Our retail customers want a large-screen colour television for the living room, sold in Europe and in 110 V export markets. We hold a supply contract for the picture tube and need the complete set designed round it.

1. Volume: 60,000 sets a year.
2. The tube is fixed. It is flat-faced, weighs 39.5 kg with its steel band, and runs at 32 kV. The band measures 599 x 461 mm outside, and the tube is 440 mm long. Four lugs have 9 mm holes at 620 x 470 mm. None of the 544 x 408 mm picture may be hidden.
3. The set must fit a furniture bay 810 mm wide, 650 mm high and 560 mm deep, with its leads plugged in.
4. Mass at most 58 kg. Two people must be able to lift it by hand.
5. PAL, SECAM and NTSC reception. Supply 110 to 240 V, at most 250 W, through a two-pin CEE 7/17 plug. Homes may have no earth.
6. Stereo sound, at least 15 W a side, coming from the front.
7. A main switch at the front that cuts both mains cores.
8. The set must work without its remote control. Those controls, the headphone socket and the camcorder sockets must be at the front, but out of sight in normal viewing.
9. It must run all evening in a room at 35 °C. No finger may reach live parts.
10. It must not tip on a 10 degree slope in any direction.
11. A repairer must be able to take the main electronics out from the rear with the tube in place.
12. Works cost at most 300 euros, tube included.
13. We mould plastics, press sheet metal and assemble electronics. Each pressed part must be finished in a single die. Sets stay upright on the line, and fitters reach them from the front and rear only.

---

**What the tube leaves me**

The tube takes 39.5 kg of the 58 kg allowed, so everything else has 18.5 kg. Its weight is 39.5 x 9.81 = 387 N. That load must be carried on the line too, with the set upright and its back open.

A chipboard box is the first candidate. Walls 16 mm thick, 430 mm deep, round a 732 x 588 mm front come to 1.1 m², or more than 12 kg. About 6 kg would then remain for the front frame, electronics and speakers. It also takes joinery, and 60,000 sets a year pay for large moulds. I mould the housing in flame-retardant ABS, since it encloses mains and 32 kV.

Next is where to part it. A deep one-piece cabinet with a flat back would hide the deflection yoke, which sits 277 to 372 mm behind the fascia face, at the bottom of a well. The yoke has to be slid, tilted and wedged during alignment. So I make a short front cabinet, parted 58 mm behind that face, and a deep rear cover. With the cover off, the yoke is open all round.

The cabinet wall is 3.5 mm. The cover's is 4.1 mm, which I estimate is the least that fills from one sprue in its back. The cabinet is painted silver. The cover faces a wall, so it stays in its moulded grey, which saves a paint step against the 300 euros.

**Speakers that don't fit beside the tube**

For 15 W a side I choose a 102 mm speaker rated at 20 W, with a 36 mm tweeter. Facing forward beside the tube, two of them need 599 + 2 x 102 + 2 x 3.5 = 810 mm. That uses the whole bay with no clearance. In a row under the tube they need 102 mm, where only 30 mm is free between the fascia channel and the band. That makes a 588 mm set 660 mm high, over the 650 mm allowed.

Behind its face, though, the tube narrows quickly: 200 mm back, the funnel is only 366 mm wide. I turn each speaker sideways there, on a flat baffle with a closed box behind it. A horn leads the front wave forward through the 63 mm between band and cabinet wall. Its mouth is 42 mm wide and 160 mm high, and foam squeezed from 3 to 2 mm seals it to a collar in the cabinet. The set stays 732 mm wide.

The sound leaves through a tall strip in the bevel beside the screen. The strip is 0.8 mm aluminium with 3.2 mm holes at 5.4 mm pitch, 32% open. A finer mesh would look better, but all the punches must stand in one die. Baffle, horn, box and grille each serve both sides when turned over, so one tool of each is enough. The hidden speaker mouldings are polystyrene (HIPS).

**Standing the tube up with the back off**

Four 6 mm screws through the lugs could carry the tube alone, but then its whole weight would bend long plastic bosses. Instead the band lies on two ribs 268 mm either side of centre, where its flat underside ends and its corners begin. Each takes 387 / 2 = 194 N. Over about 46 mm of rib, 2.6 mm wide on average, that is 1.6 MPa. Mould draft lets the rib fall away by 0.4 mm, so the front end bears first and has to bed in. Until then the stress there is higher, and its creep in the warm set has to be worked out.

Under the ribs, two hollow keels rise from the floor. Their skids stand on the table and reach 175 mm back. Most of the glass is in the face and the wide end of the funnel, so I expect the tube's centre of mass to lie ahead of that. The screws then hold the tube forward against its bosses and stop it tipping back. The glass stands 1.2 mm clear of the screen well, whose opening is 552 x 412 mm at its smallest.

**Electronics that slide out**

Boards upright at the sides would each need their own holder and come out one by one. The space under the funnel is free, so two boards of 196 x 270 mm lie side by side on a moulded tray, one for power and line deflection, one for signals, sound and field deflection. Screws from below would hold the tray well, but nobody turns these sets over. I run the cabinet's floor back to 340 mm with two slotted rails in it. The tray's webs slide in the slots, toes under the rails hold it down, the slots' blind ends stop it, and two springy claws catch. Lifting the claws' tabs frees it.

With no earth, the insulation has to be double. The terminal panel is moulded, and the power board's copper, still to be laid out, must leave an 8 mm strip bare between mains and touchable circuits. A hook on the panel keeps the mains cord off the hot supply heat sink.

I estimate that the supply chip loses 11 W, 5% of 225 W. Its sink is 150 mm tall, with 0.047 m² of surface. At 5 W/m²K that gives a rise of 46 K. In 55 °C air inside the set, the sink reaches about 101 °C. The smaller sinks for the line and field stages are 55 mm cuts of the same extrusion.

Air enters through 50 slots in the cover's floor and the lower side slots. It leaves by the upper side slots and 52 slots in the back. Slots are about 3.4 mm wide and open roughly 50,000 mm² in all.

**A fascia with something to hide**

Keys on top of the set would stay in sight. I put six keys, the headphone socket and three phono sockets behind a door in the fascia. It hangs on moulded pivots and falls 94 degrees to a stop. A bought push-push latch holds it shut.

For the main switch, a relay would need standby power to close it again. A latching two-pole push switch doesn't. It sits on its own board 55 mm back, and the button's stem reaches it through a 20 mm sleeve. The button travels 4 mm, the switch's full stroke, against a spring of 2 to 4 N.

The fascia plates, door and button are painted ABS with 2 mm skins. The indicator window and its light pipes are acrylic.

**Order of assembly**

1. From the front: grilles, spring, lens, latch, button, window, door, then the three fascia plates.
2. From the rear: horn seals, tube and its four screws, key strip, control board, switch board.
3. Degaussing coil, yoke, magnet rings and wedges, then the finished speaker units.
4. The loaded chassis slides in, and the anode cap, socket board and leads go on.
5. The set is aligned, the wedges are pushed home and bonded, and the cover closes with 16 screws.

**Check against the brief**

- Volume: moulds, dies and extrusion suit 60,000 a year.
- Picture: met, seen square on; 552 x 412 mm clears 544 x 408 mm. What the well's edge hides from the side is still to be drawn out.
- Bay: met for the set itself, at 732 x 588 x 508 mm over the rear screw heads. That leaves 52 mm behind it; whether every plug and its lead fit there is to be tested.
- Mass: met at 52 kg against 58 kg. Lifting: 52 x 9.81 / 2 = 255 N a side; the upper hand recesses are 25 mm deep at their front ends. The grip is to be tested.
- Reception and power: to be tested; rated at 225 W against 250 W, with the CEE 7/17 plug. The degaussing coil is a 230 V type; its effect at 110 V must be calculated before release.
- Sound: to be tested; the amplifier and speakers are rated at 20 W a side.
- Main switch: met; both cores.
- Hidden controls: met with the door shut. Use without the remote isn't shown; the six keys' functions are still to be defined.
- Heat: to be tested in the bay. The speakers screen most of the lower side slots. First I must calculate the supply chip's loss at 110 V, where its current about doubles, and its temperature above the sink's.
- Fingers: the vents are met at about 3.4 mm, against a 12 mm test finger; the rail openings underneath are to be tested with the finger gauge. Double insulation isn't shown until the power board's copper is laid out.
- Slope: to be tested; I estimate 20 degrees forward, the worst way.
- Repair: to be tested; the chassis comes out with the tube in place, once its leads are off, but its toes overlap the rails' rear walls by up to 1 mm and have to spring past them. Before release they must be made 1.5 mm shorter, to clear that and 0.3 mm of side play; about 3 mm then still holds under the rails.
- Cost: not costed; parts, labour and the tube's contract price must be added up before release. The unpainted cover, shared left and right pieces and shared extrusion serve it.
- Works: met; the grille takes one die, and the set is never turned over.

I accept some weak spots. The two mains plugs on the switch board are alike. The degaussing coil passes 6 mm from the baffles. Sixteen cover screws cost time.

Mains and degaussing on the power board have like plugs too, and that stays open: swapped, the set doesn't start, and the mains could bypass the input fuse. They must get different pin counts.

The leads have no clips, and that I can't accept: a mains lead that comes off its plug could touch the sound or socket circuits, or lie on the 101 °C sink. Before release, clips must hold the mains, degaussing and 32 kV leads clear of both, and keep any low-voltage lead that comes loose off the power board's mains side, at the cost of some fitting time. The model still has the longer chassis toes and lacks these clips and the differing plugs.

design.py (build123d, millimetres) builds the pieces and their assembly, and ends with product, the parts list, where each made piece names the folder of its shop programs. Its other words: bodies: what moves as one, the first standing still; joins: how the copies of a body hold; joints: a tree, each at 0 in the pose drawn; holds_by: the pair that keeps a setting, or hand, or load; stops: copies that meet at the end of a range; followers: pushed along until they touch; springs: their two ends; cables: drawn only; order: each copy with the way it comes from, and how far; show: about six seconds of the product at work; bends: pressed aside as the other moves; limbs: a latch, tab or flap that bends as part of its piece; yearly: how many are made in a year; spec: the ratings, loads, sizes and flows of such a product. Part 1 of 2:

FILE: design.py
"""Colour television with a flat 68 cm picture tube."""
from functools import cache
from math import radians, tan

from build123d import *


# Front cabinet; y = 0 is the face of its frame
WIDTH, HEIGHT, BODY_Z, CORNER = 732, 588, 26, 6
SEAM = 58
WALL, DRAFT, PILOT = 3.5, 1, 0.82  # pilot holes as a share of the screw
BEZEL_Y, BEZEL_X, BEZEL_Z, BEZEL_TOP = -14, 301, 70, 575  # the flat round the screen
BEVEL_Y, BEVEL_X, BEVEL_TOP = -3, 359.5, 583  # the foot of its bevels
SCREEN_W, SCREEN_H, SCREEN_Z, SCREEN_Y, WELL_TAPER = 558, 418, 327, 2, 10
GRILLE_IN, GRILLE_OUT, GRILLE_Z, GRILLE_TOPS, GRILLE_T = 320, 355, 73, (573, 578), 0.8
GRILLE_HOLE, GRILLE_PITCH = 3.2, 5.4  # a third open; coarse, so that one die holds all its punches
PLINTH_X, PLINTH_Z, TOE_R, COVE_R, COVE_Z = 295, 6, 3, 11, 23.5
FLOOR_SLOPE, TONGUE_X, TONGUE_END, HAT_WALL = 0.6, 190, 340, 3  # the floor runs on under the chassis
KEEL_X, KEEL_W, KEEL_TOP, KEEL_END, REST_X = 274, 18, 65, 175, 268
TONGUE = [(SEAM, KEEL_X + 11), (KEEL_END + 4, KEEL_X + 9), (KEEL_END + 50, TONGUE_X), (TONGUE_END, TONGUE_X - 2)]  # y, half width
RAIL_X, RAIL_W, RAIL_H, RAIL_SLOT, RAIL_PLAY, CLAW_Y, CLAW_DEEP = 150, 36, 20, 6, 0.3, 170, 1.5
FRONT_FEET = [(-95, 318), (95, 318)]
GUIDE_Y, GUIDE_Z = 54, 162  # ribs that lead the tube in
LUG_Y, LUG_T, WASHER_T, TUBE_GAP = 40, 2.5, 3, 1.2  # the glass stands clear of the well
TUBE_SCREWS = [(x, SCREEN_Z + z) for x in (-310, 310) for z in (-235, 235)]
BOSS_END = 26
SIDE_SCREWS = [(x, z) for x in (-353, 353) for z in (80, 135, 190, 460, 510)]
TOP_SCREWS = [(-120, 573), (120, 573)]

# Fascia: plates and door lie flush in a channel
FASCIA_Z, FASCIA_H, FASCIA_X, GAP, SKIN = 46.5, 33, 360.5, 0.3, 2
CHANNEL_Y, CHANNEL_BACK = 9, 12
LEFT_PLATE, DOOR, CENTRE_PLATE, RIGHT_PLATE = (-FASCIA_X, -303), (-303, -97), (-97, 77), (77, FASCIA_X)
HOOKS = {LEFT_PLATE: (-342, -320), CENTRE_PLATE: (-80, -10, 60), RIGHT_PLATE: (88, 214, 296, 342)}
HOOK_Z, HOOK_W, BARB, HOOK_CATCH = 12.5, 6, 0.6, CHANNEL_BACK + 0.2
PIVOT_Y, PIVOT_Z, PIVOT_D, PIVOT_L, DOOR_OPEN, DOOR_PUSH = 4.4, 34.7, 4.4, 3.5, 93.8, 3.2
LATCH_X, LATCH_Z, STRIKER_TIP = -203, 56, 10.5
PANEL_X, PANEL_W, PANEL_H, PANEL_Y = 154, 108, 16, 4  # the sunk indicator panel
LAMPS, LAMP_W, LAMP_H, LAMP_UP = [-45 + 9.4 * k for k in range(8)], 5, 3.5, 0.5  # from the panel's middle
SENSOR_X, SENSOR_W, SENSOR_H = 40, 21, 8
BUTTON_X, BUTTON_W, BUTTON_H, BUTTON_FACE = 239, 19, 16, -2
BUTTON_TRAVEL, BUTTON_FLANGE, STEM_D, STEM_END = 4, 1.2, 7, 30  # the travel is the mains switch's whole stroke
BUTTON_RIM, SPRING_SEAT = CHANNEL_Y - BUTTON_TRAVEL, BUTTON_FACE + SKIN
OPENINGS = [(PANEL_X, PANEL_W, PANEL_H, PANEL_Y, DRAFT), (BUTTON_X, BUTTON_W + 0.7, BUTTON_H + 0.7, BUTTON_RIM - BUTTON_FLANGE, 0.5)]  # x, width, height, depth, draft
SPRING_D, SPRING_WIRE = 9.5, 0.6
KEYS, KEY_Z, KEY_ROOT, KEY_TRAVEL, KEY_SWING = [-185 + 14 * k for k in range(6)], 43, 57, 0.25, 2.05
KEY_SWITCH_H, PHONO_PITCH, FRONT_JACKS_X, PHONES_X = 5, 15, -223, -254

# Rear cover: a rim, and three cowls of (half widths, side outline, corner radius, edge radius)
RIM_BACK = 68
BACK, COVER_WALL = 491, 4.1  # the thinnest wall that fills from one sprue
SHOULDER = (344.5, 336), [(50, 81), (338, 156), (338, 454), (50, 588)], 110, 12
SKIRT = (PLINTH_X, 288), [(50, PLINTH_Z), (304, 8.7), (400, 60), (400, 160), (50, 175)], 25, 6
HUMP = (286, 228), [(50, 7), (BACK, 11.5), (BACK, 470), (50, 588)], 30, 12
GRIPS = [([(85, 318, 422, 442), (150, 317.4, 421.4, 444), (312, 316, 420, 472)], 1),  # rows of y, floor's x, from z, to z; and the sill's fall
         ([(90, 339.8, 143, 154), (260, 338.1, 141, 158)], 12)]
VENT_PITCH, VENT_W, VENT_Y, VENT_X = 6.7, 3.4, 135, 345
LOW_VENTS, HIGH_VENTS = [(172 + VENT_PITCH * k, 278) for k in range(35)], [(510 - VENT_PITCH * k, min(186 + 14 * k, 256)) for k in range(7)]  # z, rear end
BACK_VENTS_Z = 410
REAR_FEET = [(-170, 410), (170, 410)]
TERMINAL_Y, TERMINAL_Z = 482, 75
REAR_SCREWS = [(x, TERMINAL_Z + z) for x in (-190, 190) for z in (-22, 25)]

TUBE_W, TUBE_H, TUBE_R, BAND_T, NECK_D, NECK_END = 596, 458, 30, 1.5, 29.1, 432
FUNNEL = [(92, TUBE_W, TUBE_H, TUBE_R), (128, 556, 426, 50), (164, 480, 370, 70), (200, 366, 292, 78), (232, 254, 216, 76), (262, 150, 150, 70)]
BAFFLE_X, BAFFLE_T, BAFFLE_END, BAFFLE_Z, EAR_X, EAR_Z, FORK_Z = 313, 3, 284, 88, 17, 108, 84.5
EAR_SCREWS = [(s * (BAFFLE_X + EAR_X), SCREEN_Z + z) for s in (-1, 1) for z in (-EAR_Z, EAR_Z)]
SPEAKER_Y, SPEAKER_PITCH, TWEETER_Y = 218, 81.5, 58
SPEAKER_SCREWS = [(SPEAKER_Y + y * SPEAKER_PITCH / 2, z * SPEAKER_PITCH / 2) for y in (-1, 1) for z in (-1, 1)]
MOUTH_Y, MOUTH_W, MOUTH_Z, SEAL_T, COLLAR_Y = 8, 42, 80, 3, 6  # the horn's mouth squeezes its seal by a third
SEAL_EDGES, SEAL_R = [(-BAFFLE_T - out, MOUTH_W + out, -MOUTH_Z - out, MOUTH_Z + out) for out in (1, -3.5)], 1
HORN_ROWS = [(MOUTH_Y, MOUTH_W, MOUTH_Z), (64, 22, 74), (205, 19.5, 60), (235, 19, 60), (276, 5.5, 60)]  # y, depth, half height
SHELL, SHELL_BOSS, SHELL_HOLE = 2.5, 16.5, 14.5  # wall of horn and box, and their bosses
HORN_SCREWS = [(y, s * z) for s in (-1, 1) for y, z in ((62, 79), (240, 64.5))]
BOX_Y, BOX_L, BOX_H, BOX_DEEP = 220, 122, 160, 52
BOX_SCREWS = [(BOX_Y + y, z) for y in (-40, 40) for z in (-BOX_H / 2 - SHELL, BOX_H / 2 + SHELL)]

# Chassis and boards; places on a board count from its middle
BOARD_T, BOARD_W, BOARD_L, BOARD_X, BOARD_Y, BOARD_Z = 1.6, 196, 270, 104, 345, 37
BOARD_SCREWS = [(x, y) for x in (-91, 0, 91) for y in (-127, 0, 118)]
BASE_Z, BASE_T, BASE_FRONT, BASE_HALF = 27, 2.5, 204, 206
WEB_T, WEB_Z, WEB_FRONT, TOES_Y = 2.4, 11.5 + COVER_WALL, 206, (222, 302)
PANEL_SCREWS = [(x, 31.5) for x in (-150, 0, 150)]
CONTROL_Y, CONTROL_X, CONTROL_Z, CONTROL_SIZE, CONTROL_SLOT = 22, -25, 50, (474, 36), 5.6
CONTROL_SCREWS = [(-255, 62), (-223, 62), (KEYS[0] + 7, 62), (KEYS[-1] - 7, 62), (-40, 38), (40, 62), (110, 62), (204, 62), (-195, 36.5), (-105, 36.5)]
SWITCH_Y, SWITCH_X, SWITCH_Z, SWITCH_SIZE = 55, 226, 58, (72, 50)
SWITCH_SCREWS = [(223, 58), (255, 58), (223, 39)]
SOCKET_Y, SOCKET_SIZE = NECK_END + 16, (110, 100)
POWER_SINKS = {"Supply chip": (62, 88), "Line transistor": (-62, 36), "Pincushion transistor": (-20, -100)}
MAIN_SINKS = {"Field amplifier": (60, 50), "Audio amplifier": (44, -84)}
SMALL_SINK, SUPPLY_SINK, AUDIO_SINK = (6, 55), (6, 150), (12, 125)  # fins, height
SINK_BASE, SINK_DEEP, FIN_T, FIN_PITCH = 6, 23, 2.5, 9.5
SINK_HOLE, SINK_HOLE_DEEP, SINK_SCREW_X, CHIP_HOLE_Z, CHIP_LEADS = 2.5, 10, 19, 19, 5
LINE_TRANSFORMER, TUNER, REAR_JACKS, JACK_ROWS_Z = (-58, 98), (-66, 102), (46, 130), 26
TRANSFORMER_FEET, LINE_POSTS = (0, 24), 12
CORD_GRIP, CORD_HOOK, CORD_HOOK_DEEP = (150, 90), (190, 87), 13
PLUGS = {  # where the leads plug in
    "switch": {"cord": (20, 16), "mains": (-8, 16)},
    "power": {"mains": (72, -122), "degauss": (44, -122), "line": (-76, -44), "main": (-22, -66), "socket": (-80, 68)},
    "main": {"power": (88, -24), "field": (84, 16), "front": (-48.75, -124), "input": (-78, -108), "left": (18, -128), "right": (68, -128), "socket": (-78, -14)},
    "control": {"front": (39.75, 0), "input": (-214, 6)},
    "socket": {"power": (38, -42), "main": (-40, -42), "tube": (-17, -44)},
}


def rise(run, angle):
    return run * tan(radians(angle))


def across(y):
    """The upright plane at y: sketches are in x and z, and extrude to the front."""
    return Plane.XZ.offset(-y)


def level(z):
    return Plane.XY.offset(z)


def floor_z(y):
    return PLINTH_Z - rise(y - SEAM, FLOOR_SLOPE)


def oblong(x0, x1, y0, y1, r=0, mode=Mode.ADD):
    """A rectangle between these limits, added to the open sketch."""
    with Locations(((x0 + x1) / 2, (y0 + y1) / 2)):
        return RectangleRounded(x1 - x0, y1 - y0, r, mode=mode) if r else Rectangle(x1 - x0, y1 - y0, mode=mode)


def pegs(plane, places, d, length, taper=0.5):
    """Drafted round bosses or core pins, d across at the plane."""
    with BuildPart() as row:
        with BuildSketch(plane):
            with Locations(*places):
                Circle(d / 2)
        extrude(amount=length, taper=taper)
    return row.part


def foot(place, height):
    """A ring foot that rises from the table into a floor."""
    return pegs(Plane.XY, [place], 24, height, -2) - pegs(Plane.XY, [place], 19.5, height, 2)


FLOOR = Plane((0, 0, floor_z(0)), (1, 0, 0), (0, rise(1, FLOOR_SLOPE), 1))
BEVEL = Plane((BEZEL_X, BEZEL_Y, 0), (BEVEL_X - BEZEL_X, BEVEL_Y - BEZEL_Y, 0), (BEVEL_Y - BEZEL_Y, BEZEL_X - BEVEL_X, 0))


def cove(inset):
    """What the plinth's coved toe leaves free."""
    with BuildPart() as hollow:
        with BuildSketch(Plane.YZ):
            oblong(-40, CHANNEL_Y + inset, COVE_Z - COVE_R - inset, 80, COVE_R + inset)
        extrude(amount=WIDTH, both=True)
    return hollow.part


def cabinet_form(inset):
    """The cabinet as a solid block; with an inset, the room in it."""
    with BuildPart() as form:
        for y in (2 * inset, SEAM):  # plinth
            with BuildSketch(across(y)):
                half = PLINTH_X - inset - rise(SEAM - y, DRAFT)
                oblong(-half, half, floor_z(y) + inset, 40)
        loft()
        if not inset:
            fillet(form.edges().group_by(Axis.Y)[0].filter_by(Axis.Z), TOE_R)
        add(cove(min(inset, CHANNEL_BACK - CHANNEL_Y)), mode=Mode.SUBTRACT)
        with BuildSketch(across(SEAM)):
            oblong(inset - WIDTH / 2, WIDTH / 2 - inset, BODY_Z + inset, HEIGHT - inset, CORNER - inset)
        extrude(amount=SEAM - inset, taper=DRAFT)
        with BuildSketch(across(BEVEL_Y + inset)) as base:  # bezel
            oblong(inset - BEVEL_X, BEVEL_X - inset, BEZEL_Z + inset, BEVEL_TOP - inset / 2)
        extrude(amount=BEVEL_Y, taper=-3)
        add(base.sketch)
        with BuildSketch(across(BEZEL_Y + inset)):
            oblong(-BEZEL_X, BEZEL_X, BEZEL_Z + inset + 0.4, BEZEL_TOP - inset / 2)
        loft()
    return form.part


@cache
def cabinet_room():
    with BuildPart() as room:
        add(cabinet_form(WALL))
        with BuildSketch(across(BEZEL_Y)):  # wall of the screen's well
            with Locations((0, SCREEN_Z)):
                Rectangle(SCREEN_W + 2 * WALL, SCREEN_H + 2 * WALL)
        extrude(amount=BEZEL_Y - SCREEN_Y, taper=WELL_TAPER, mode=Mode.SUBTRACT)
        with BuildSketch(across(0)):  # back of the fascia's channel
            oblong(-WIDTH, WIDTH, BODY_Z, FASCIA_Z + FASCIA_H / 2 + WALL)
        extrude(amount=-CHANNEL_BACK, taper=DRAFT, mode=Mode.SUBTRACT)
    return room.part


def rails(inset):
    """Two hat sections in the floor, on which the chassis slides."""
    front, back = 2 + inset, TONGUE_END - 4 - inset
    with BuildPart() as hats:
        with BuildSketch(FLOOR.offset(-1 if inset else 1)):
            with Locations((-RAIL_X, 0), (RAIL_X, 0)):
                half = RAIL_W / 2 - inset
                Polygon((-half, front), (half, front), (half - 3.5, back), (3.5 - half, back), align=None)
        extrude(amount=RAIL_H - inset + (1 if inset else -1), taper=5)
        add(cove(1.5 + 0.6 * inset), mode=Mode.SUBTRACT)
    return hats.part


def rail_openings():
    """In each rail a window for the chassis' claw, and a slot for its web, with a flared mouth and a blind end that stops it."""
    stop, flare, half = WEB_FRONT - 0.2, TONGUE_END - 22, RAIL_SLOT / 2
    with BuildPart() as openings:
        with BuildSketch(FLOOR.offset(RAIL_H + 1)):
            with Locations((-RAIL_X, 0), (RAIL_X, 0)):
                Polygon((-half, stop), (half, stop), (half, flare), (9, TONGUE_END), (-9, TONGUE_END), (-half, flare), align=None)
            with Locations((-RAIL_X, CLAW_Y), (RAIL_X, CLAW_Y)):
                Rectangle(11, 9.6)
        extrude(amount=-13)
    return openings.part


def keels(inset):
    """Two tall hat sections in the floor, which reach back past the tube's centre of mass."""
    front, back, half = 2 + inset, KEEL_END - inset, KEEL_W / 2 - inset
    with BuildPart() as hats:
        with BuildSketch(FLOOR.offset(-10 if inset else 1)):
            with Locations((-KEEL_X, 0), (KEEL_X, 0)):
                Polygon((-half, front), (half, front), (half - 1.6, back), (1.6 - half, back), align=None)
        extrude(amount=KEEL_TOP + 10, taper=DRAFT)
        with BuildSketch(Plane.YZ):
            Polygon((-10, -20), (KEEL_END + 10, -20), (KEEL_END + 10, 12), (85, KEEL_TOP - 1), (-10, KEEL_TOP), align=None)
            offset(amount=-inset, kind=Kind.INTERSECTION)
        extrude(amount=WIDTH, both=True, mode=Mode.INTERSECT)
        add(cove(1.5 + 0.6 * inset).rotate(Axis((0, 0, COVE_Z), (1, 0, 0)), -DRAFT), mode=Mode.SUBTRACT)
    return hats.part


def tube_rests():
    """On each keel a rib that bears the tube's band, with a ramp at its rear end; under it, a skid that stands on the table."""
    seat = SCREEN_Z - TUBE_H / 2 - BAND_T
    with BuildPart() as rests:
        with BuildSketch(across(80)):
            oblong(REST_X - 1, REST_X + 1, KEEL_TOP - 10, seat + 10)
        extrude(amount=80 - BEZEL_Y, taper=-0.5)
        with BuildSketch(Plane.YZ):
            Polygon((BEZEL_Y + 2, seat + 0.28), (BEZEL_Y + 2, BEZEL_Z + 2), (2, BEZEL_Z + 2), (2, KEEL_TOP - 1), (79, KEEL_TOP - 2), (79, seat - 8), (66, seat - 0.4), align=None)
        extrude(amount=WIDTH, mode=Mode.INTERSECT)
        with BuildSketch():
            with Locations((KEEL_X, 0)):
                half = KEEL_W / 2
                Polygon((-half, 14), (half, 14), (half - 1.4, KEEL_END), (1.4 - half, KEEL_END), align=None)
        extrude(amount=PLINTH_Z + 1, taper=-DRAFT)
        mirror(about=Plane.YZ)
    return rests.part


def channel_cores():
    """From the front: the bore that guides the button's stem, and the hollows in the roots of the switch board's bosses."""
    return pegs(across(CHANNEL_Y), [(BUTTON_X, FASCIA_Z)], STEM_D + 0.2, CHANNEL_Y - STEM_END + 1) + pegs(across(CHANNEL_Y), SWITCH_SCREWS, 3, -17)


def toe_groove(grow=0):
    """Cores the plinth's toe out from below."""
    with BuildPart() as groove:
        with BuildSketch(FLOOR):
            oblong(4 - PLINTH_X - grow, PLINTH_X - 4 + grow, 2 - grow, 5 + grow)
        extrude(amount=3.2 + grow, taper=3)
    return groove.part


def grille_outline(sides=0, ends=0):
    """The grille's edge on the right bevel, with room round it."""
    x0, x1 = ((x - BEZEL_X) / BEVEL.x_dir.X for x in (GRILLE_IN, GRILLE_OUT))
    return [(x0 - sides, GRILLE_Z - ends), (x1 + sides, GRILLE_Z - ends), (x1 + sides, GRILLE_TOPS[1] + ends), (x0 - sides, GRILLE_TOPS[0] + ends)]

def make_front_cabinet():
    with BuildPart() as fittings:  # bosses and ribs inside
        band_x, band_z = TUBE_W / 2 + BAND_T, TUBE_H / 2 + BAND_T
        with BuildSketch(across(GUIDE_Y)):  # guides beside and above the tube
            for z in (SCREEN_Z - GUIDE_Z, SCREEN_Z + GUIDE_Z):
                oblong(band_x + 1, WIDTH / 2, z - 0.7, z + 0.7)
            oblong(REST_X - 0.7, REST_X + 0.7, SCREEN_Z + band_z + 1, HEIGHT)
        extrude(amount=GUIDE_Y - BEZEL_Y, taper=-0.5)
        with BuildSketch(across(GUIDE_Y)):
            with Locations((0, SCREEN_Z)):
                Rectangle(2 * band_x + 16, 2 * band_z + 16)
        extrude(amount=15, taper=30, mode=Mode.SUBTRACT)
        with BuildSketch(across(LUG_Y - 2)):  # a cross of ribs from each tube boss to the walls, the rest and the guides
            for (x, z), ends in zip(TUBE_SCREWS[2:], ((BODY_Z, SCREEN_Z - GUIDE_Z), (SCREEN_Z + GUIDE_Z, HEIGHT))):
                oblong(REST_X, WIDTH / 2, z - 0.9, z + 0.9)
                oblong(x - 0.9, x + 0.9, *ends)
        extrude(amount=LUG_Y - 2 - BEZEL_Y, taper=-0.5)
        for inset, mode in ((0.5, Mode.ADD), (SHELL, Mode.SUBTRACT)):  # collar for the horn's mouth
            with BuildSketch(across(COLLAR_Y)):
                oblong(BAFFLE_X - BAFFLE_T + inset, BAFFLE_X + MOUTH_W - inset, SCREEN_Z - MOUTH_Z + inset, SCREEN_Z + MOUTH_Z - inset)
            extrude(amount=COLLAR_Y - BEZEL_Y, taper=-0.5 if mode == Mode.ADD else 0.5, mode=mode)
        mirror(about=Plane.YZ)
        add(pegs(across(STEM_END - 1), [(BUTTON_X, FASCIA_Z)], STEM_D + 3.6, STEM_END - CHANNEL_Y, -0.5))  # sleeve for the button's stem
        with BuildSketch(across(BOSS_END - 2)):
            with Locations(*[(x * 1.02, z) for x, z in SIDE_SCREWS]):
                Rectangle(12, 1.6)
            with Locations(*[(x, z + 8) for x, z in TOP_SCREWS]):
                Rectangle(1.6, 14)
        extrude(amount=44, taper=-0.5)
        for y, places, screw in ((LUG_Y, TUBE_SCREWS, 6), (BOSS_END, SIDE_SCREWS + TOP_SCREWS + EAR_SCREWS, 4), (CONTROL_Y, CONTROL_SCREWS, 3), (SWITCH_Y, SWITCH_SCREWS, 3)):
            add(pegs(across(y), places, 2 * screw, y - BEZEL_Y, -0.5))
            add(pegs(across(y), places, PILOT * screw, 9 * screw), mode=Mode.SUBTRACT)
    with BuildPart() as sound:  # recess for the grille, and windows behind it
        with BuildSketch(BEVEL):
            Polygon(*grille_outline(GAP, 0.8), align=None)
        extrude(amount=GRILLE_T, both=True)
        with BuildSketch(across(BEZEL_Y)):
            with Locations((337.25, SCREEN_Z)), GridLocations(0, 52, 1, 3):
                Rectangle(29.5, 49)
            with Locations((335, SCREEN_Z - GUIDE_Z), (335, SCREEN_Z + GUIDE_Z)), GridLocations(0, 48, 1, 2):
                Rectangle(24, 34)
        extrude(amount=BEZEL_Y - WALL, taper=DRAFT)
        mirror(about=Plane.YZ)
    with BuildPart() as cabinet:
        add(cabinet_form(0))
        add(cabinet_room() - fittings.part, mode=Mode.SUBTRACT)
        with BuildSketch(across(BEZEL_Y)):
            with Locations((0, SCREEN_Z)):
                Rectangle(SCREEN_W, SCREEN_H)
        extrude(amount=BEZEL_Y - SCREEN_Y - 1, taper=WELL_TAPER, mode=Mode.SUBTRACT)
        add(sound.part, mode=Mode.SUBTRACT)
        with BuildSketch(across(SEAM)):  # rebate for the cover's lip
            oblong(2 - WIDTH / 2, WIDTH / 2 - 2, BODY_Z + 2, HEIGHT - 2, CORNER - 2)
        extrude(amount=3, taper=DRAFT, mode=Mode.SUBTRACT)

        for y, half in TONGUE:
            with BuildSketch(across(y)):
                oblong(-half, half, floor_z(y), floor_z(y) + WALL)
        loft(ruled=True)
        add([rails(0), keels(0), tube_rests()])
        add(rails(HAT_WALL) + keels(HAT_WALL) + toe_groove() + rail_openings(), mode=Mode.SUBTRACT)
        add([foot((x, y), floor_z(y) + 1) for x, y in FRONT_FEET])

        with BuildSketch(across(0)):
            with Locations((0, FASCIA_Z)):
                Rectangle(2 * FASCIA_X, FASCIA_H)
        extrude(amount=-CHANNEL_Y, taper=DRAFT, mode=Mode.SUBTRACT)
        saddles = [(x, PIVOT_Z + 1.5) for x in (DOOR[0] - 2, DOOR[1] + 2)]
        with BuildSketch(across(SKIN + 0.1)):  # the door's pivots lie in these, under the plates
            with Locations(*saddles):
                Rectangle(3.4, 13.4)
        extrude(amount=SKIN - CHANNEL_Y - 1, taper=-0.5)
        with BuildSketch(Plane.YZ):
            with Locations((0, PIVOT_Z)):
                SlotOverall(2 * PIVOT_Y + PIVOT_D + GAP, PIVOT_D + GAP)
        extrude(amount=DOOR[0] - 6, mode=Mode.SUBTRACT)
        with BuildSketch(across(CHANNEL_Y)):  # openings in the channel's floor
            with Locations(*[(x, FASCIA_Z + s * (HOOK_Z - 1.2)) for row in HOOKS.values() for x in row for s in (-1, 1)]):
                Rectangle(HOOK_W + 0.6, 2.5)
            with Locations(*[(x, KEY_Z) for x in KEYS]):
                SlotOverall(10, 4.6)
            with Locations(*[(PANEL_X + x, FASCIA_Z + LAMP_UP) for x in LAMPS]):
                Rectangle(LAMP_W + 2 * GAP, LAMP_H + 2 * GAP)
            with Locations((PANEL_X + SENSOR_X, FASCIA_Z + LAMP_UP)):
                Rectangle(SENSOR_W, SENSOR_H + 2)
            with Locations((LATCH_X, LATCH_Z)):
                Rectangle(10.2, 8.2)
            with Locations((PHONES_X, KEY_Z), *[(FRONT_JACKS_X + k * PHONO_PITCH, KEY_Z) for k in (-1, 0, 1)]):
                Circle(5.75)
        extrude(amount=CHANNEL_Y - CHANNEL_BACK, mode=Mode.SUBTRACT)
        add(channel_cores(), mode=Mode.SUBTRACT)
    return cabinet.part


def cowl(halves, side, corner, edge, inset):
    """A tapering hood: its plan and its side outline cut each other."""
    front, back = side[0][0], max(y for y, z in side)
    with BuildPart() as hood:
        with BuildSketch() as plan:
            Polygon((-halves[0], front), (halves[0], front), (halves[1], back), (-halves[1], back), align=None)
            offset(amount=-inset, kind=Kind.INTERSECTION)
            fillet(plan.vertices().group_by(Axis.Y)[-1], corner - inset)
        extrude(amount=HEIGHT + 10)
        with BuildSketch(Plane.YZ):
            Polygon(*[(y + 0.5 * (y == back), z) for y, z in side], align=None)
            offset(amount=-inset, kind=Kind.INTERSECTION)
        extrude(amount=WIDTH, both=True, mode=Mode.INTERSECT)
        split(bisect_by=across(SEAM), keep=Keep.BOTTOM)
        roof_and_floor = hood.faces().filter_by(lambda f: abs(f.normal_at().Z) > 0.7)
        fillet(roof_and_floor.edges().filter_by_position(Axis.Y, SEAM + 1, BACK + 1), edge - inset)
    return hood.part


@cache
def cover_form(inset):
    """The rear cover as a solid block; with an inset, the room in it."""
    with BuildPart() as grips:
        for rows, fall in GRIPS:
            for y, x, low, high in rows:
                with BuildSketch(across(y - inset * (y == rows[0][0]))):
                    Polygon((x, low), (360, low - fall), (360, high), (x, high), align=None)
                    offset(amount=inset, kind=Kind.INTERSECTION)
            loft(ruled=True)
        mirror(about=Plane.YZ)
    with BuildPart() as form:
        add(cowl(*SHOULDER, inset) - grips.part)
        add(cowl(*SKIRT, inset))
        add(cowl(*HUMP, inset))
        with BuildSketch(across(SEAM)):
            oblong(inset - WIDTH / 2, WIDTH / 2 - inset, BODY_Z + inset, HEIGHT - inset, CORNER - inset)
        extrude(amount=SEAM - RIM_BACK + inset, taper=DRAFT)
        with BuildSketch(across(RIM_BACK - inset)):  # pockets for the two top screws
            with Locations(*[(x, z + 20) for x, z in TOP_SCREWS]):
                SlotOverall(51 + 2 * inset, 11 + 2 * inset, rotation=90)
        extrude(amount=-85, taper=-DRAFT, mode=Mode.SUBTRACT)
    return form.part


def floor_notch():
    """Room in the cover for the cabinet's floor."""
    with BuildPart() as notch:
        with BuildSketch():
            edge = [(half + 1, y + (y > SEAM)) for y, half in TONGUE]
            Polygon(*edge, *[(-x, y) for x, y in edge[::-1]], align=None)
        extrude(amount=30, both=True)
    return notch.part


def make_rear_cover():
    with BuildPart() as vents:
        with BuildSketch(Plane.YZ.offset(VENT_X)):
            for z, end in LOW_VENTS + HIGH_VENTS:
                oblong(VENT_Y, end, z - VENT_W / 2, z + VENT_W / 2)
        extrude(amount=-35, taper=0.7)
        with BuildSketch():  # a tie behind the louvres
            Polygon((330, 193), (338.4, 194), (338.2, 200), (330, 201), align=None)
        extrude(amount=HEIGHT, mode=Mode.SUBTRACT)
        mirror(about=Plane.YZ)
        with BuildSketch():  # air inlets under the chassis
            with Locations((0, REAR_FEET[0][1])), GridLocations(12, 60, 25, 2):
                Rectangle(VENT_W + 0.4, 48)
        extrude(amount=20, taper=DRAFT)
        with BuildSketch(across(BACK)):  # outlets over the tube's neck
            with Locations((0, BACK_VENTS_Z)), GridLocations(10, 46, 26, 2):
                Rectangle(VENT_W, 38)
        extrude(amount=COVER_WALL, taper=DRAFT)
    with BuildPart() as forks:  # they steady the speakers' rear edges
        with BuildSketch(across(BAFFLE_END - 12)):
            with Locations((BAFFLE_X + 6, SCREEN_Z - FORK_Z), (BAFFLE_X + 6, SCREEN_Z + FORK_Z)):
                Rectangle(38, 2)
        extrude(amount=-45, taper=-0.5)
        with BuildSketch():
            with Locations((BAFFLE_X - BAFFLE_T / 2, BAFFLE_END)):
                Polygon((-7.5, -12), (7.5, -12), (1.8, -2.5), (1.7, 1), (-1.7, 1), (-1.8, -2.5), align=None)
        extrude(amount=HEIGHT, mode=Mode.SUBTRACT)
        mirror(about=Plane.YZ)
    screws = SIDE_SCREWS + TOP_SCREWS
    with BuildPart() as cover:
        add(cover_form(0))
        add(cover_form(COVER_WALL) - forks.part, mode=Mode.SUBTRACT)
        with BuildSketch(across(SEAM)):  # lip
            oblong(2.2 - WIDTH / 2, WIDTH / 2 - 2.2, BODY_Z + 2.2, HEIGHT - 2.2, CORNER - 2.2)
            offset(amount=2.2 - COVER_WALL, mode=Mode.SUBTRACT)
            oblong(-PLINTH_X, PLINTH_X, 0, FASCIA_Z, mode=Mode.SUBTRACT)
        extrude(amount=2.7)
        add(floor_notch(), mode=Mode.SUBTRACT)
        add(pegs(across(RIM_BACK - 1), screws, 14.6, RIM_BACK - 1 - BOSS_END, DRAFT))  # screw wells
        add(pegs(across(RIM_BACK), screws, 10, RIM_BACK - BOSS_END - 3, DRAFT), mode=Mode.SUBTRACT)
        add([foot(place, 12) for place in REAR_FEET])
        with BuildSketch(across(BOSS_END + 3)):
            with Locations(*screws):
                Circle(2.5)
        with BuildSketch(across(BACK)):
            with Locations(*REAR_SCREWS):
                Circle(2.5)
            with Locations((0, TERMINAL_Z)):  # opening for the terminal panel
                RectangleRounded(360, 68, 5)
        extrude(amount=COVER_WALL, taper=DRAFT, mode=Mode.SUBTRACT)
        add(vents.part, mode=Mode.SUBTRACT)
    return cover.part


def grille_holes():
    """Staggered rows that keep clear of the grille's edge."""
    (x0, z0), (x1, _), (_, high), (_, low) = grille_outline()
    holes = [((x0 + x1) / 2 + (k + row % 2 / 2) * GRILLE_PITCH, z0 + 4 + row * GRILLE_PITCH * 0.87) for row in range(110) for k in range(-3, 4)]
    return [(x, z) for x, z in holes if x0 + 3.5 < x < x1 - 3.5 and z < low + (high - low) * (x - x0) / (x1 - x0) - 3.5]


def make_grille():
    """Flat, so that it is turned over for the left side."""
    with BuildPart() as grille:
        edge = Wire.make_polygon(grille_outline())
        add(Face(edge, [Wire.make_circle(GRILLE_HOLE / 2, Plane((x, z, 0))) for x, z in grille_holes()]))
        extrude(amount=GRILLE_T, dir=(0, 0, 1))
    return grille.part


def make_plate(ends):
    """A fascia plate with stand-off ribs and pairs of hooks; z counts from the fascia's middle."""
    catch, tip = HOOK_CATCH, HOOK_CATCH + 2.4
    with BuildPart() as hooks:
        with BuildSketch(Plane.YZ):
            Polygon((SKIN, HOOK_Z - 1.4), (tip, HOOK_Z - 1.1), (tip, HOOK_Z - 0.3), (catch + 0.5, HOOK_Z + BARB), (catch, HOOK_Z + BARB), (catch, HOOK_Z), (SKIN, HOOK_Z), align=None)
            mirror(about=Plane.XZ)
        extrude(amount=HOOK_W, both=True)
        with BuildSketch(across(SKIN)):
            Rectangle(HOOK_W, FASCIA_H)
        extrude(amount=-tip, taper=DRAFT, mode=Mode.INTERSECT)
        with BuildSketch(across(SKIN)):
            Rectangle(1.3, 18)
        extrude(amount=SKIN - CHANNEL_Y, taper=DRAFT)
    with BuildPart() as plate:
        with BuildSketch(across(0)):
            oblong(ends[0] + GAP, ends[1] - GAP, GAP - FASCIA_H / 2, FASCIA_H / 2 - GAP)
        extrude(amount=-SKIN)
        with Locations(*[(x, 0) for x in HOOKS[ends]]):
            add(hooks.part)
    return plate.part


def make_right_plate():
    with BuildPart() as plate:
        add(make_plate(RIGHT_PLATE))
        for x, w, h, deep, taper in OPENINGS:
            with BuildSketch(across(SKIN)):  # collar
                with Locations((x, 0)):
                    Rectangle(w + 2.6, h + 2.6)
            extrude(amount=SKIN - deep, taper=DRAFT)
            with BuildSketch(across(0)):
                with Locations((x, 0)):
                    Rectangle(w, h)
            extrude(amount=-deep, taper=taper, mode=Mode.SUBTRACT)
    return plate.part


def make_indicator_window():
    with BuildPart() as window:
        with BuildSketch(across(PANEL_Y)):
            Rectangle(PANEL_W + 4, PANEL_H + 4)
            with Locations(*[(x, LAMP_UP) for x in LAMPS]):
                Rectangle(LAMP_W + GAP, LAMP_H + GAP, mode=Mode.SUBTRACT)
            with Locations((SENSOR_X, LAMP_UP)):
                Rectangle(SENSOR_W + GAP, SENSOR_H + GAP, mode=Mode.SUBTRACT)
        extrude(amount=-SKIN)
        with BuildSketch(across(PANEL_Y)):  # sill
            with Locations((0, 1.1 - PANEL_H / 2)):
                Rectangle(PANEL_W - 0.8, 1.6)
        extrude(amount=1.2)
    return window.part


def make_led_lens():
    """Eight light pipes and the sensors' pane on one bar."""
    with BuildPart() as lens:
        with BuildSketch(across(CHANNEL_Y)):
            Rectangle(PANEL_W, PANEL_H - 2)
        extrude(amount=CHANNEL_Y - PANEL_Y - SKIN)
        with BuildSketch(across(PANEL_Y + SKIN)):
            with Locations(*[(x, LAMP_UP) for x in LAMPS]):
                Rectangle(LAMP_W, LAMP_H)
            with Locations((SENSOR_X, LAMP_UP)):
                Rectangle(SENSOR_W, SENSOR_H)
        extrude(amount=SKIN + GAP, taper=DRAFT)
        with BuildSketch(across(CHANNEL_Y)):
            with Locations(*[(x, LAMP_UP) for x in LAMPS]):
                Rectangle(LAMP_W, LAMP_H)
        extrude(amount=CHANNEL_Y - CONTROL_Y + 2, taper=DRAFT)
        with BuildSketch(across(CHANNEL_Y)):
            with Locations((SENSOR_X, LAMP_UP)):
                Rectangle(SENSOR_W - 4, SENSOR_H - 3)
        extrude(amount=SKIN, taper=DRAFT, mode=Mode.SUBTRACT)
    return lens.part


def button_room():
    with BuildPart() as room:
        with BuildSketch(across(BUTTON_RIM)):
            Rectangle(BUTTON_W - 3, BUTTON_H - 3)
        extrude(amount=BUTTON_RIM - SPRING_SEAT, taper=DRAFT)
    return room.part


def make_power_button():
    with BuildPart() as button:
        with BuildSketch(across(BUTTON_RIM)):  # the flange stops on the plate's collar
            Rectangle(BUTTON_W + 3, BUTTON_H + 3)
        extrude(amount=BUTTON_FLANGE)
        with BuildSketch(across(BUTTON_RIM)):
            Rectangle(BUTTON_W, BUTTON_H)
        extrude(amount=BUTTON_RIM - BUTTON_FACE, taper=0.5)
        chamfer(button.faces().sort_by(Axis.Y)[0].edges(), 0.3)
        add(button_room(), mode=Mode.SUBTRACT)
        with BuildSketch(across(SPRING_SEAT)):  # cross-shaped stem, which runs in the cabinet's sleeve
            Rectangle(STEM_D - 0.2, 1.5)
            Rectangle(1.5, STEM_D - 0.2)
        extrude(amount=SPRING_SEAT - STEM_END, taper=0.5)
    return button.part


def make_button_spring():
    with BuildPart() as spring:
        with BuildSketch():
            Circle(SPRING_D / 2)
            Circle(SPRING_D / 2 - SPRING_WIRE, mode=Mode.SUBTRACT)
        extrude(amount=CHANNEL_Y - SPRING_SEAT)
    return spring.part


DOOR_HALF, DOOR_X = (DOOR[1] - DOOR[0]) / 2 - GAP, sum(DOOR) / 2
DOOR_TOP = FASCIA_Z + FASCIA_H / 2 - GAP - PIVOT_Z


def door_form(inset):
    """A shallow tray about its pivots' axis, rounded along the lower edge."""
    with BuildPart() as form:
        with BuildSketch(Plane.YZ):
            Circle(PIVOT_Y - inset)
            oblong(inset - PIVOT_Y, 0, 0, DOOR_TOP)
            split(bisect_by=Plane.YZ, keep=Keep.BOTTOM)
        extrude(amount=DOOR_HALF - inset, both=True)
    return form.part


def make_door():
    with BuildPart() as door:
        add(door_form(0))
        with BuildSketch(across(0)):
            Rectangle(2 * DOOR_HALF, 2 * FASCIA_H)
        extrude(amount=2 * PIVOT_Y, taper=DRAFT, mode=Mode.INTERSECT)
        add(door_form(SKIN), mode=Mode.SUBTRACT)
        with BuildSketch(Plane.YZ.offset(DOOR_HALF)):
            Circle(3.4)
        extrude(amount=-SKIN)
        with BuildSketch(Plane.YZ.offset(DOOR_HALF)):
            Circle(PIVOT_D / 2)
        extrude(amount=PIVOT_L)
        mirror(about=Plane.YZ)
        with BuildSketch(level(LATCH_Z - PIVOT_Z)):  # striker
            with Locations((LATCH_X - DOOR_X, -PIVOT_Y)):
                Polygon((-2.2, SKIN), (2.2, SKIN), (1, 5), (1, 7.5), (1.7, 8.2), (1.7, 8.8), (0.6, STRIKER_TIP), (-0.6, STRIKER_TIP), (-1.7, 8.8), (-1.7, 8.2), (-1, 7.5), (-1, 5), align=None)
        extrude(amount=1.5, both=True)
    return door.part


def make_latch_body():
    with BuildPart() as body:
        with BuildSketch():
            Polygon((0, 8), (6, 8), (6, CHANNEL_Y), (5, CHANNEL_Y), (5, 12.1), (5.6, 12.1), (5, 15), (5, 20.5), (0, 20.5), align=None)
            mirror(about=Plane.YZ)
        extrude(amount=4, both=True)
        with Locations((0, 13.5, 0)):
            Box(7.6, 11, 6, mode=Mode.SUBTRACT)
    return body.part


def make_latch_jaws():
    with BuildPart() as jaws:
        with BuildSketch():
            Polygon((0, STRIKER_TIP), (0.8, STRIKER_TIP), (0.8, 16), (1.9, 16), (1.9, 8.3), (1.2, 7.6), (1.2, 7.1), (2, 5.8), (2.5, 5.8), (2.5, 16), (3.7, 16), (3.7, 17.5), (0, 17.5), align=None)
            mirror(about=Plane.YZ)
        extrude(amount=2.9, both=True)
    return jaws.part


KEY_BACK, KEY_NUB = CHANNEL_BACK + 2.2, CONTROL_Y - KEY_SWITCH_H - GAP


def make_key_strip():
    """Six keys on springy arms; two sleeves sit on the board's bosses."""
    sleeves = CONTROL_SCREWS[2:4]
    with BuildPart() as strip:
        with BuildSketch(across(KEY_BACK)):
            oblong(KEYS[0] - 3, KEYS[-1] + 3, KEY_ROOT, KEY_ROOT + 10, 1)
        extrude(amount=KEY_BACK - CHANNEL_BACK)
        with BuildSketch(across(KEY_BACK)):
            for x in KEYS:
                oblong(x - 2, x + 2, KEY_Z, KEY_ROOT)
        extrude(amount=1.1)
        for amount in (KEY_BACK - 6, KEY_BACK - KEY_NUB):
            with BuildSketch(across(KEY_BACK)):
                with Locations(*[(x, KEY_Z) for x in KEYS]):
                    SlotOverall(9, 3.4)
            extrude(amount=amount, taper=DRAFT)
        add(pegs(across(KEY_BACK), sleeves, 9.4, KEY_BACK - CONTROL_Y + 0.1, DRAFT))
        add(pegs(across(CHANNEL_BACK), sleeves, 6.5, CHANNEL_BACK - CONTROL_Y), mode=Mode.SUBTRACT)
    return strip.part


# Speaker pieces: x counts from the baffle's outer face and z from the screen's middle
def horn_form(inset):
    with BuildPart() as form:
        for y, deep, half in HORN_ROWS:
            with BuildSketch(across(y - inset * (y == HORN_ROWS[-1][0]))):
                lean = rise(deep - inset, 2)
                Polygon((0, inset - half), (deep - inset, inset - half + lean), (deep - inset, half - inset - lean), (0, half - inset), align=None)
        loft(ruled=True)
    return form.part

def make_horn():
    with BuildPart() as horn:
        add(horn_form(0))
        add(pegs(Plane.YZ, HORN_SCREWS, 9, SHELL_BOSS, DRAFT))
        with BuildSketch(Plane.YZ):
            with Locations(*[(y, z * 0.94) for y, z in HORN_SCREWS]):
                Rectangle(2, 6)
        extrude(amount=13, taper=DRAFT)
        add(horn_form(SHELL), mode=Mode.SUBTRACT)
        add(pegs(Plane.YZ, HORN_SCREWS, 4 * PILOT, SHELL_HOLE), mode=Mode.SUBTRACT)
    return horn.part


def make_horn_seal():
    """Self-adhesive foam between the cabinet's collar and the horn's mouth."""
    with BuildPart() as seal:
        with BuildSketch():
            oblong(*SEAL_EDGES[0], SEAL_R)
            oblong(*SEAL_EDGES[1], SEAL_R, Mode.SUBTRACT)
        extrude(amount=SEAL_T)
    return seal.part


def box_form(inset):
    with BuildPart() as form:
        with BuildSketch(Plane.YZ.offset(-BAFFLE_T)):
            with Locations((BOX_Y, 0)):
                RectangleRounded(BOX_L - 2 * inset, BOX_H - 2 * inset, 12 - inset)
        extrude(amount=inset - BOX_DEEP, taper=1.5)
        fillet(form.faces().sort_by(Axis.X)[0].edges(), 5 - inset)
    return form.part


def make_speaker_box():
    rim = Plane.YZ.offset(-BAFFLE_T)
    with BuildPart() as box:
        add(box_form(0))
        add(pegs(rim, BOX_SCREWS, 9, -SHELL_BOSS, DRAFT))
        add(box_form(SHELL), mode=Mode.SUBTRACT)
        add(pegs(rim, BOX_SCREWS, 4 * PILOT, -SHELL_HOLE), mode=Mode.SUBTRACT)
        with BuildSketch(rim):  # notch for the leads; they are sealed in it with hot glue
            with Locations((BOX_Y - BOX_L / 2, 0)):
                Rectangle(8, 9)
        extrude(amount=-2.4, taper=5, mode=Mode.SUBTRACT)
    return box.part


def make_baffle():
    """The box's cover, which carries both speakers and the horn."""
    inner = Plane.YZ.offset(-BAFFLE_T)
    with BuildPart() as baffle:
        with BuildSketch(Plane.YZ):
            Polygon((MOUTH_Y, 0), (BAFFLE_END, 0), (BAFFLE_END, BAFFLE_Z), (90, BAFFLE_Z), (60, EAR_Z + 12), (BOSS_END, EAR_Z + 12), (BOSS_END, 84), (MOUTH_Y, 84), align=None)
            mirror(about=Plane.XZ)
        extrude(amount=-BAFFLE_T)
        for z in (-EAR_Z, EAR_Z):  # ears between gussets
            for x, long, half in ((0, 28, 10), (EAR_X + 7, 3, 9.6)):
                with BuildSketch(Plane.YZ.offset(x)):
                    oblong(BOSS_END, BOSS_END + long, z - half, z + half)
            loft()
            for x, half in ((0, 7.3), (30, 7.7)):
                with BuildSketch(Plane.YZ.offset(x)):
                    oblong(BOSS_END + 3, BOSS_END + 40, z - half, z + half)
            loft(mode=Mode.SUBTRACT)
            add(pegs(across(BOSS_END), [(EAR_X, z)], 4.5, -3, 0), mode=Mode.SUBTRACT)
        add(pegs(inner, SPEAKER_SCREWS, 8, -10, DRAFT))
        add(pegs(Plane.YZ, SPEAKER_SCREWS, 4 * PILOT, -13), mode=Mode.SUBTRACT)
        with BuildSketch(inner):  # ring that centres the tweeter
            with Locations((TWEETER_Y, 0)):
                Circle(19.7)
                Circle(18.2, mode=Mode.SUBTRACT)
        extrude(amount=-1.5)
        with BuildSketch(Plane.YZ):
            with Locations((SPEAKER_Y, 0)):
                Circle(46.5)
            with Locations((TWEETER_Y, 0)):
                Circle(15.6)
            with Locations(*HORN_SCREWS, *BOX_SCREWS):
                Circle(2.25)
        extrude(amount=-BAFFLE_T, mode=Mode.SUBTRACT)
    return baffle.part


WEDGE_AT = Location(Plane((0, 277.5, 63.6), (1, 0, 0), (0, 0.82, 0.57)))


def neck():
    with BuildPart() as glass:
        with BuildSketch():
            with BuildLine():
                Polyline((30, 304), (72, FUNNEL[-1][0]), (0, FUNNEL[-1][0]), (0, NECK_END + 11), (7.5, NECK_END + 11), (7.5, NECK_END), (NECK_D / 2, NECK_END), (NECK_D / 2, 342))
                TangentArc((NECK_D / 2, 342), (30, 304), tangent=(0, -1))
            make_face()
        revolve(axis=Axis.Y)
    return glass.part


def make_wedge():
    """Seated on the tube's cone; the yoke's rim squeezes it by a tenth."""
    with BuildPart() as wedge:
        with BuildSketch():
            RectangleRounded(14, 16, 2)
        extrude(amount=-8)
        add(WEDGE_AT.inverse() * neck(), mode=Mode.SUBTRACT)
    return wedge.part


CHASSIS_BOSSES = [(s * BOARD_X + x, BOARD_Y + y) for s in (-1, 1) for x, y in BOARD_SCREWS]


WEB_X, TOE_TOP = RAIL_X + RAIL_SLOT / 2 - RAIL_PLAY, FLOOR.offset(RAIL_H - HAT_WALL - RAIL_PLAY)  # the webs' outer faces


def toe_windows():
    """Openings in the tray, over the toes."""
    with BuildPart() as windows:
        with BuildSketch(TOE_TOP):
            for y in TOES_Y:
                oblong(WEB_X - 0.2, WEB_X + 5.5, y - 10.5, y + 10.5)
        extrude(amount=12, taper=-DRAFT)
        mirror(about=Plane.YZ)
    return windows.part


def make_chassis_base():
    """An open tray on runners. Two webs run in the rails' slots, with toes that hold it down; a springy claw lies in front of each."""
    top, half = BASE_Z + BASE_T, BASE_HALF
    with BuildPart() as base:
        with BuildSketch(level(BASE_Z)):
            oblong(-half, half, BASE_FRONT, TERMINAL_Y, 4)
        extrude(amount=BOARD_Z - BASE_Z - 2.5, taper=DRAFT)
        with BuildSketch(level(top)):
            oblong(2.3 - half, half - 2.3, BASE_FRONT + 2.3, TERMINAL_Y - 2.3, 2)
        extrude(amount=10, taper=-DRAFT, mode=Mode.SUBTRACT)
        with BuildSketch(level(top)):  # stiffening ribs
            with Locations(*[(x, (BASE_FRONT + TERMINAL_Y) / 2) for x in (-BOARD_X, 0, BOARD_X)]):
                Rectangle(1.8, TERMINAL_Y - BASE_FRONT - 2)
            with Locations((0, BOARD_Y)):
                Rectangle(2 * half - 2, 1.8)
        extrude(amount=4, taper=DRAFT)
        add(pegs(level(BOARD_Z), CHASSIS_BOSSES, 6.4, top - BOARD_Z, -DRAFT))
        add(pegs(level(BOARD_Z), CHASSIS_BOSSES, 3 * PILOT, BASE_Z - BOARD_Z), mode=Mode.SUBTRACT)
        with BuildSketch(level(top)):  # air windows
            with Locations((-BOARD_X, BOARD_Y - 2), (BOARD_X, BOARD_Y - 2)):
                with Locations((0, -64), (0, 62)), GridLocations(96, 0, 2, 1):
                    RectangleRounded(62, 96, 8)
                    Rectangle(34, 100, mode=Mode.SUBTRACT)
        extrude(amount=-BASE_T, mode=Mode.SUBTRACT)
        with BuildSketch(across(TERMINAL_Y)):  # lying bosses for the terminal panel
            with Locations(*PANEL_SCREWS):
                Circle(3.2)
                Rectangle(6.4, 3, align=(Align.CENTER, Align.MAX))
        extrude(amount=13)
        add(pegs(across(TERMINAL_Y), PANEL_SCREWS, 3 * PILOT, 11.5), mode=Mode.SUBTRACT)
        with BuildSketch(level(BASE_Z)):  # runners
            for x in (-RAIL_X - 10.5, -RAIL_X + 10.5, RAIL_X - 10.5, RAIL_X + 10.5):
                oblong(x - 1, x + 1, WEB_FRONT, TONGUE_END - 6)
        extrude(amount=-6, taper=DRAFT)
        split(bisect_by=FLOOR.offset(RAIL_H))
        with BuildSketch(level(BASE_Z)):  # webs; their rear ends ride up on the cover's floor
            for x in (-WEB_X, WEB_X - WEB_T):
                oblong(x, x + WEB_T, WEB_FRONT, TERMINAL_Y - 5)
        extrude(amount=WEB_Z - BASE_Z, taper=DRAFT)
        with BuildSketch(Plane.YZ):
            Polygon((TERMINAL_Y - 17, WEB_Z), (TERMINAL_Y, WEB_Z), (TERMINAL_Y, WEB_Z + 8), align=None)
        extrude(amount=half, both=True, mode=Mode.SUBTRACT)
        add(toe_windows(), mode=Mode.SUBTRACT)
        with BuildSketch(TOE_TOP):  # toes
            with Locations(*[(s * (WEB_X + 2), y) for s in (-1, 1) for y in TOES_Y]):
                Rectangle(6, 20)
        extrude(amount=-2.2, taper=DRAFT)
        seat = floor_z(CLAW_Y) + RAIL_H
        for x in (-RAIL_X, RAIL_X):
            with BuildSketch(Plane.YZ.offset(x)):
                Polygon((CLAW_Y - 14, BASE_Z + 2), (CLAW_Y - 14, BASE_Z), (CLAW_Y - 5, BASE_Z), (CLAW_Y + 1.5, seat - CLAW_DEEP), (CLAW_Y + 4.4, seat - CLAW_DEEP),
                        (CLAW_Y + 4.5, BASE_Z), (BASE_FRONT + 1, BASE_Z), (BASE_FRONT + 1, BASE_Z + 2), align=None)  # lifted by its tab to draw the chassis out
        extrude(amount=5, both=True)
        add(pegs(level(BASE_Z + 2), [(x, CLAW_Y + 1) for x in (-RAIL_X, RAIL_X)], 4, -3), mode=Mode.SUBTRACT)
    return base.part


AERIAL = (TUNER[0] - BOARD_X, BOARD_Z + BOARD_T + 28)
JACKS_AT = (REAR_JACKS[0] - BOARD_X, BOARD_Z + BOARD_T + JACK_ROWS_Z + 6)
JACK_SCREWS = [(JACKS_AT[0] + x, JACKS_AT[1] + PHONO_PITCH / 2) for x in (-PHONO_PITCH, PHONO_PITCH)]


def cord_room():
    """The room in the cord's hook; its window in the panel lies under the cover."""
    with BuildPart() as room:
        with BuildSketch(across(TERMINAL_Y + SKIN)):
            with Locations(CORD_HOOK):
                Rectangle(10, 14)
        extrude(amount=SKIN + CORD_HOOK_DEEP, taper=DRAFT)
    return room.part


def make_terminal_panel():
    face, inside = TERMINAL_Y + SKIN, BACK - COVER_WALL
    with BuildPart() as panel:
        with BuildSketch(across(face)):
            oblong(-199, 199, BASE_Z, 116, 4)
        extrude(amount=SKIN)
        with BuildSketch(across(face)):  # rim that meets the cover
            with Locations((0, TERMINAL_Z)):
                RectangleRounded(366, 74, 7)
                RectangleRounded(363, 71, 5.5, mode=Mode.SUBTRACT)
        extrude(amount=face - inside + 0.2)
        add(pegs(across(face), REAR_SCREWS, 8.2, face - inside, DRAFT))
        add(pegs(across(TERMINAL_Y), REAR_SCREWS, 8.2, 9, DRAFT))
        add(pegs(across(inside), REAR_SCREWS, 4 * PILOT, inside - TERMINAL_Y + 9), mode=Mode.SUBTRACT)
        with BuildSketch(across(TERMINAL_Y)):  # hook that holds the cord off the supply's heat sink
            x, z = CORD_HOOK
            oblong(x - 4, x + 4, z - 9, z + 6)
        extrude(amount=CORD_HOOK_DEEP + SKIN, taper=DRAFT)
        add(cord_room(), mode=Mode.SUBTRACT)
        with BuildSketch(across(face)):
            with Locations(CORD_GRIP):  # 10 x 9 for the strain relief bushing
                Circle(5)
                Rectangle(12, 9, mode=Mode.INTERSECT)
            with Locations(AERIAL):  # steadies the tuner's aerial socket
                Circle(5.8)
            with Locations(JACKS_AT), GridLocations(PHONO_PITCH, PHONO_PITCH, 4, 3):
                Circle(4.6)
            with Locations(*PANEL_SCREWS, *JACK_SCREWS):
                Circle(1.7)
        extrude(amount=SKIN, mode=Mode.SUBTRACT)
    return panel.part


def sink_width(fins):
    return (fins - 1) * FIN_PITCH + FIN_T


def heat_sink_section(fins):
    with BuildSketch() as section:
        Rectangle(sink_width(fins), SINK_BASE, align=(Align.CENTER, Align.MIN))
        with GridLocations(FIN_PITCH, 0, fins, 1):
            Rectangle(FIN_T, SINK_DEEP, align=(Align.CENTER, Align.MIN))
        fillet(section.vertices(), 0.6)
    return section.sketch


def make_heat_sink(fins, height):
    with BuildPart() as sink:
        add(heat_sink_section(fins))
        extrude(amount=height)
        add(pegs(Plane.XY, sink_screws((0, 0)), SINK_HOLE, SINK_HOLE_DEEP, 0), mode=Mode.SUBTRACT)
        add(pegs(across(0), [(0, CHIP_HOLE_Z)], SINK_HOLE, -SINK_BASE, 0), mode=Mode.SUBTRACT)
    return sink.part


def sink_screws(*places):
    return [(x + dx, y + SINK_BASE / 2) for x, y in places for dx in (-SINK_SCREW_X, SINK_SCREW_X)]


# Each bare board: its size, and its screw holes; those in SLOTS are long, so that the cabinet can grow from the keys outward
BOARDS = {
    "power": ((BOARD_W, BOARD_L), BOARD_SCREWS + sink_screws(*POWER_SINKS.values()) + [(LINE_TRANSFORMER[0] - d, LINE_TRANSFORMER[1]) for d in TRANSFORMER_FEET]),
    "main": ((BOARD_W, BOARD_L), BOARD_SCREWS + sink_screws(*MAIN_SINKS.values())),
    "control": (CONTROL_SIZE, [(x - CONTROL_X, z - CONTROL_Z) for x, z in CONTROL_SCREWS]),
    "switch": (SWITCH_SIZE, [(x - SWITCH_X, z - SWITCH_Z) for x, z in SWITCH_SCREWS]),
    "socket": (SOCKET_SIZE, []),
}
SLOTS = {"control": [hole for k, hole in enumerate(BOARDS["control"][1]) if k != 2]}


def make_board(name):
    size, holes = BOARDS[name]
    with BuildPart() as board:
        with BuildSketch():
            Rectangle(*size)
            if holes:
                with Locations(*holes):
                    Circle(1.6, mode=Mode.SUBTRACT)
            if name in SLOTS:
                with Locations(*SLOTS[name]):
                    SlotOverall(CONTROL_SLOT, 3.2, mode=Mode.SUBTRACT)
        extrude(amount=BOARD_T)
    return board.part


# Bought parts, drawn by their outsides
def make_picture_tube():
    with BuildPart() as tube:
        for y, w, h, r in FUNNEL:
            with BuildSketch(across(y)):
                RectangleRounded(w, h, r)
        loft()
        with BuildSketch(across(SCREEN_Y + TUBE_GAP)):
            RectangleRounded(TUBE_W, TUBE_H, TUBE_R)
        extrude(amount=SCREEN_Y + TUBE_GAP - FUNNEL[0][0])
        fillet(tube.faces().sort_by(Axis.Y)[0].edges(), 8)
        add(neck())
        with Locations(ANODE):  # the anode button
            Cylinder(20, 6, align=(Align.CENTER, Align.CENTER, Align.MIN), mode=Mode.SUBTRACT)
            Cylinder(3.5, 4, mode=Mode.SUBTRACT)
            with Locations((0, 0, -3.5)):
                Cylinder(4.5, 3, mode=Mode.SUBTRACT)
    return tube.part


ANODE = Location(Plane((0, 198, 146), (1, 0, 0), (0, 1.15, 1)))


def make_anode_cap():
    with BuildPart() as cap:
        with BuildSketch(Plane.XZ):
            Polygon((0, -4.5), (3, -4.5), (4, -2.1), (3.4, -2.1), (3.4, 0), (19, 0), (19, 1), (8, 9), (0, 10), align=None)
        revolve()
    return cap.part


def make_tube_band():
    with BuildPart() as band:
        with BuildSketch(across(LUG_Y)):  # lugs
            for x, z in TUBE_SCREWS:
                with Locations((x * 0.96, (z - SCREEN_Z) * 0.96)):
                    SlotCenterToCenter(31, 24, rotation=37.2 if x * (z - SCREEN_Z) > 0 else -37.2)
                with Locations((x, z - SCREEN_Z)):
                    Circle(4.5, mode=Mode.SUBTRACT)
        extrude(amount=-LUG_T)
        with BuildSketch(across(20)):
            RectangleRounded(TUBE_W + 2 * BAND_T, TUBE_H + 2 * BAND_T, TUBE_R + BAND_T)
        extrude(amount=-55)
        with BuildSketch(across(20)):
            RectangleRounded(TUBE_W, TUBE_H, TUBE_R)
        extrude(amount=-55, mode=Mode.SUBTRACT)
    return band.part


def make_degaussing_coil():
    with BuildPart() as coil:
        with BuildSketch(across(77)):
            RectangleRounded(TUBE_W + 12, TUBE_H + 12, TUBE_R + 6)
            RectangleRounded(TUBE_W, TUBE_H, TUBE_R, mode=Mode.SUBTRACT)
        extrude(amount=-12)
        fillet(coil.edges().filter_by_position(Axis.Y, 76, 78) + coil.edges().filter_by_position(Axis.Y, 88, 90), 2.5)
    return coil.part


def turned(*outline, axis=Axis.Y):
    """A round part from its half section, as (radius, height)."""
    with BuildPart() as part:
        with BuildSketch(Plane.XY if axis == Axis.Y else Plane.XZ):
            Polygon(*outline, align=None)
        revolve(axis=axis)
    return part.part


def make_yoke():
    bore = NECK_D / 2
    return turned((63.2, 277.2), (76, 277.2), (76, 288), (60, 294), (58, 302), (40, 340), (40, 356), (19, 356), (19, 372), (bore, 372), (bore, 348), (20, 330), (34, 306.5))
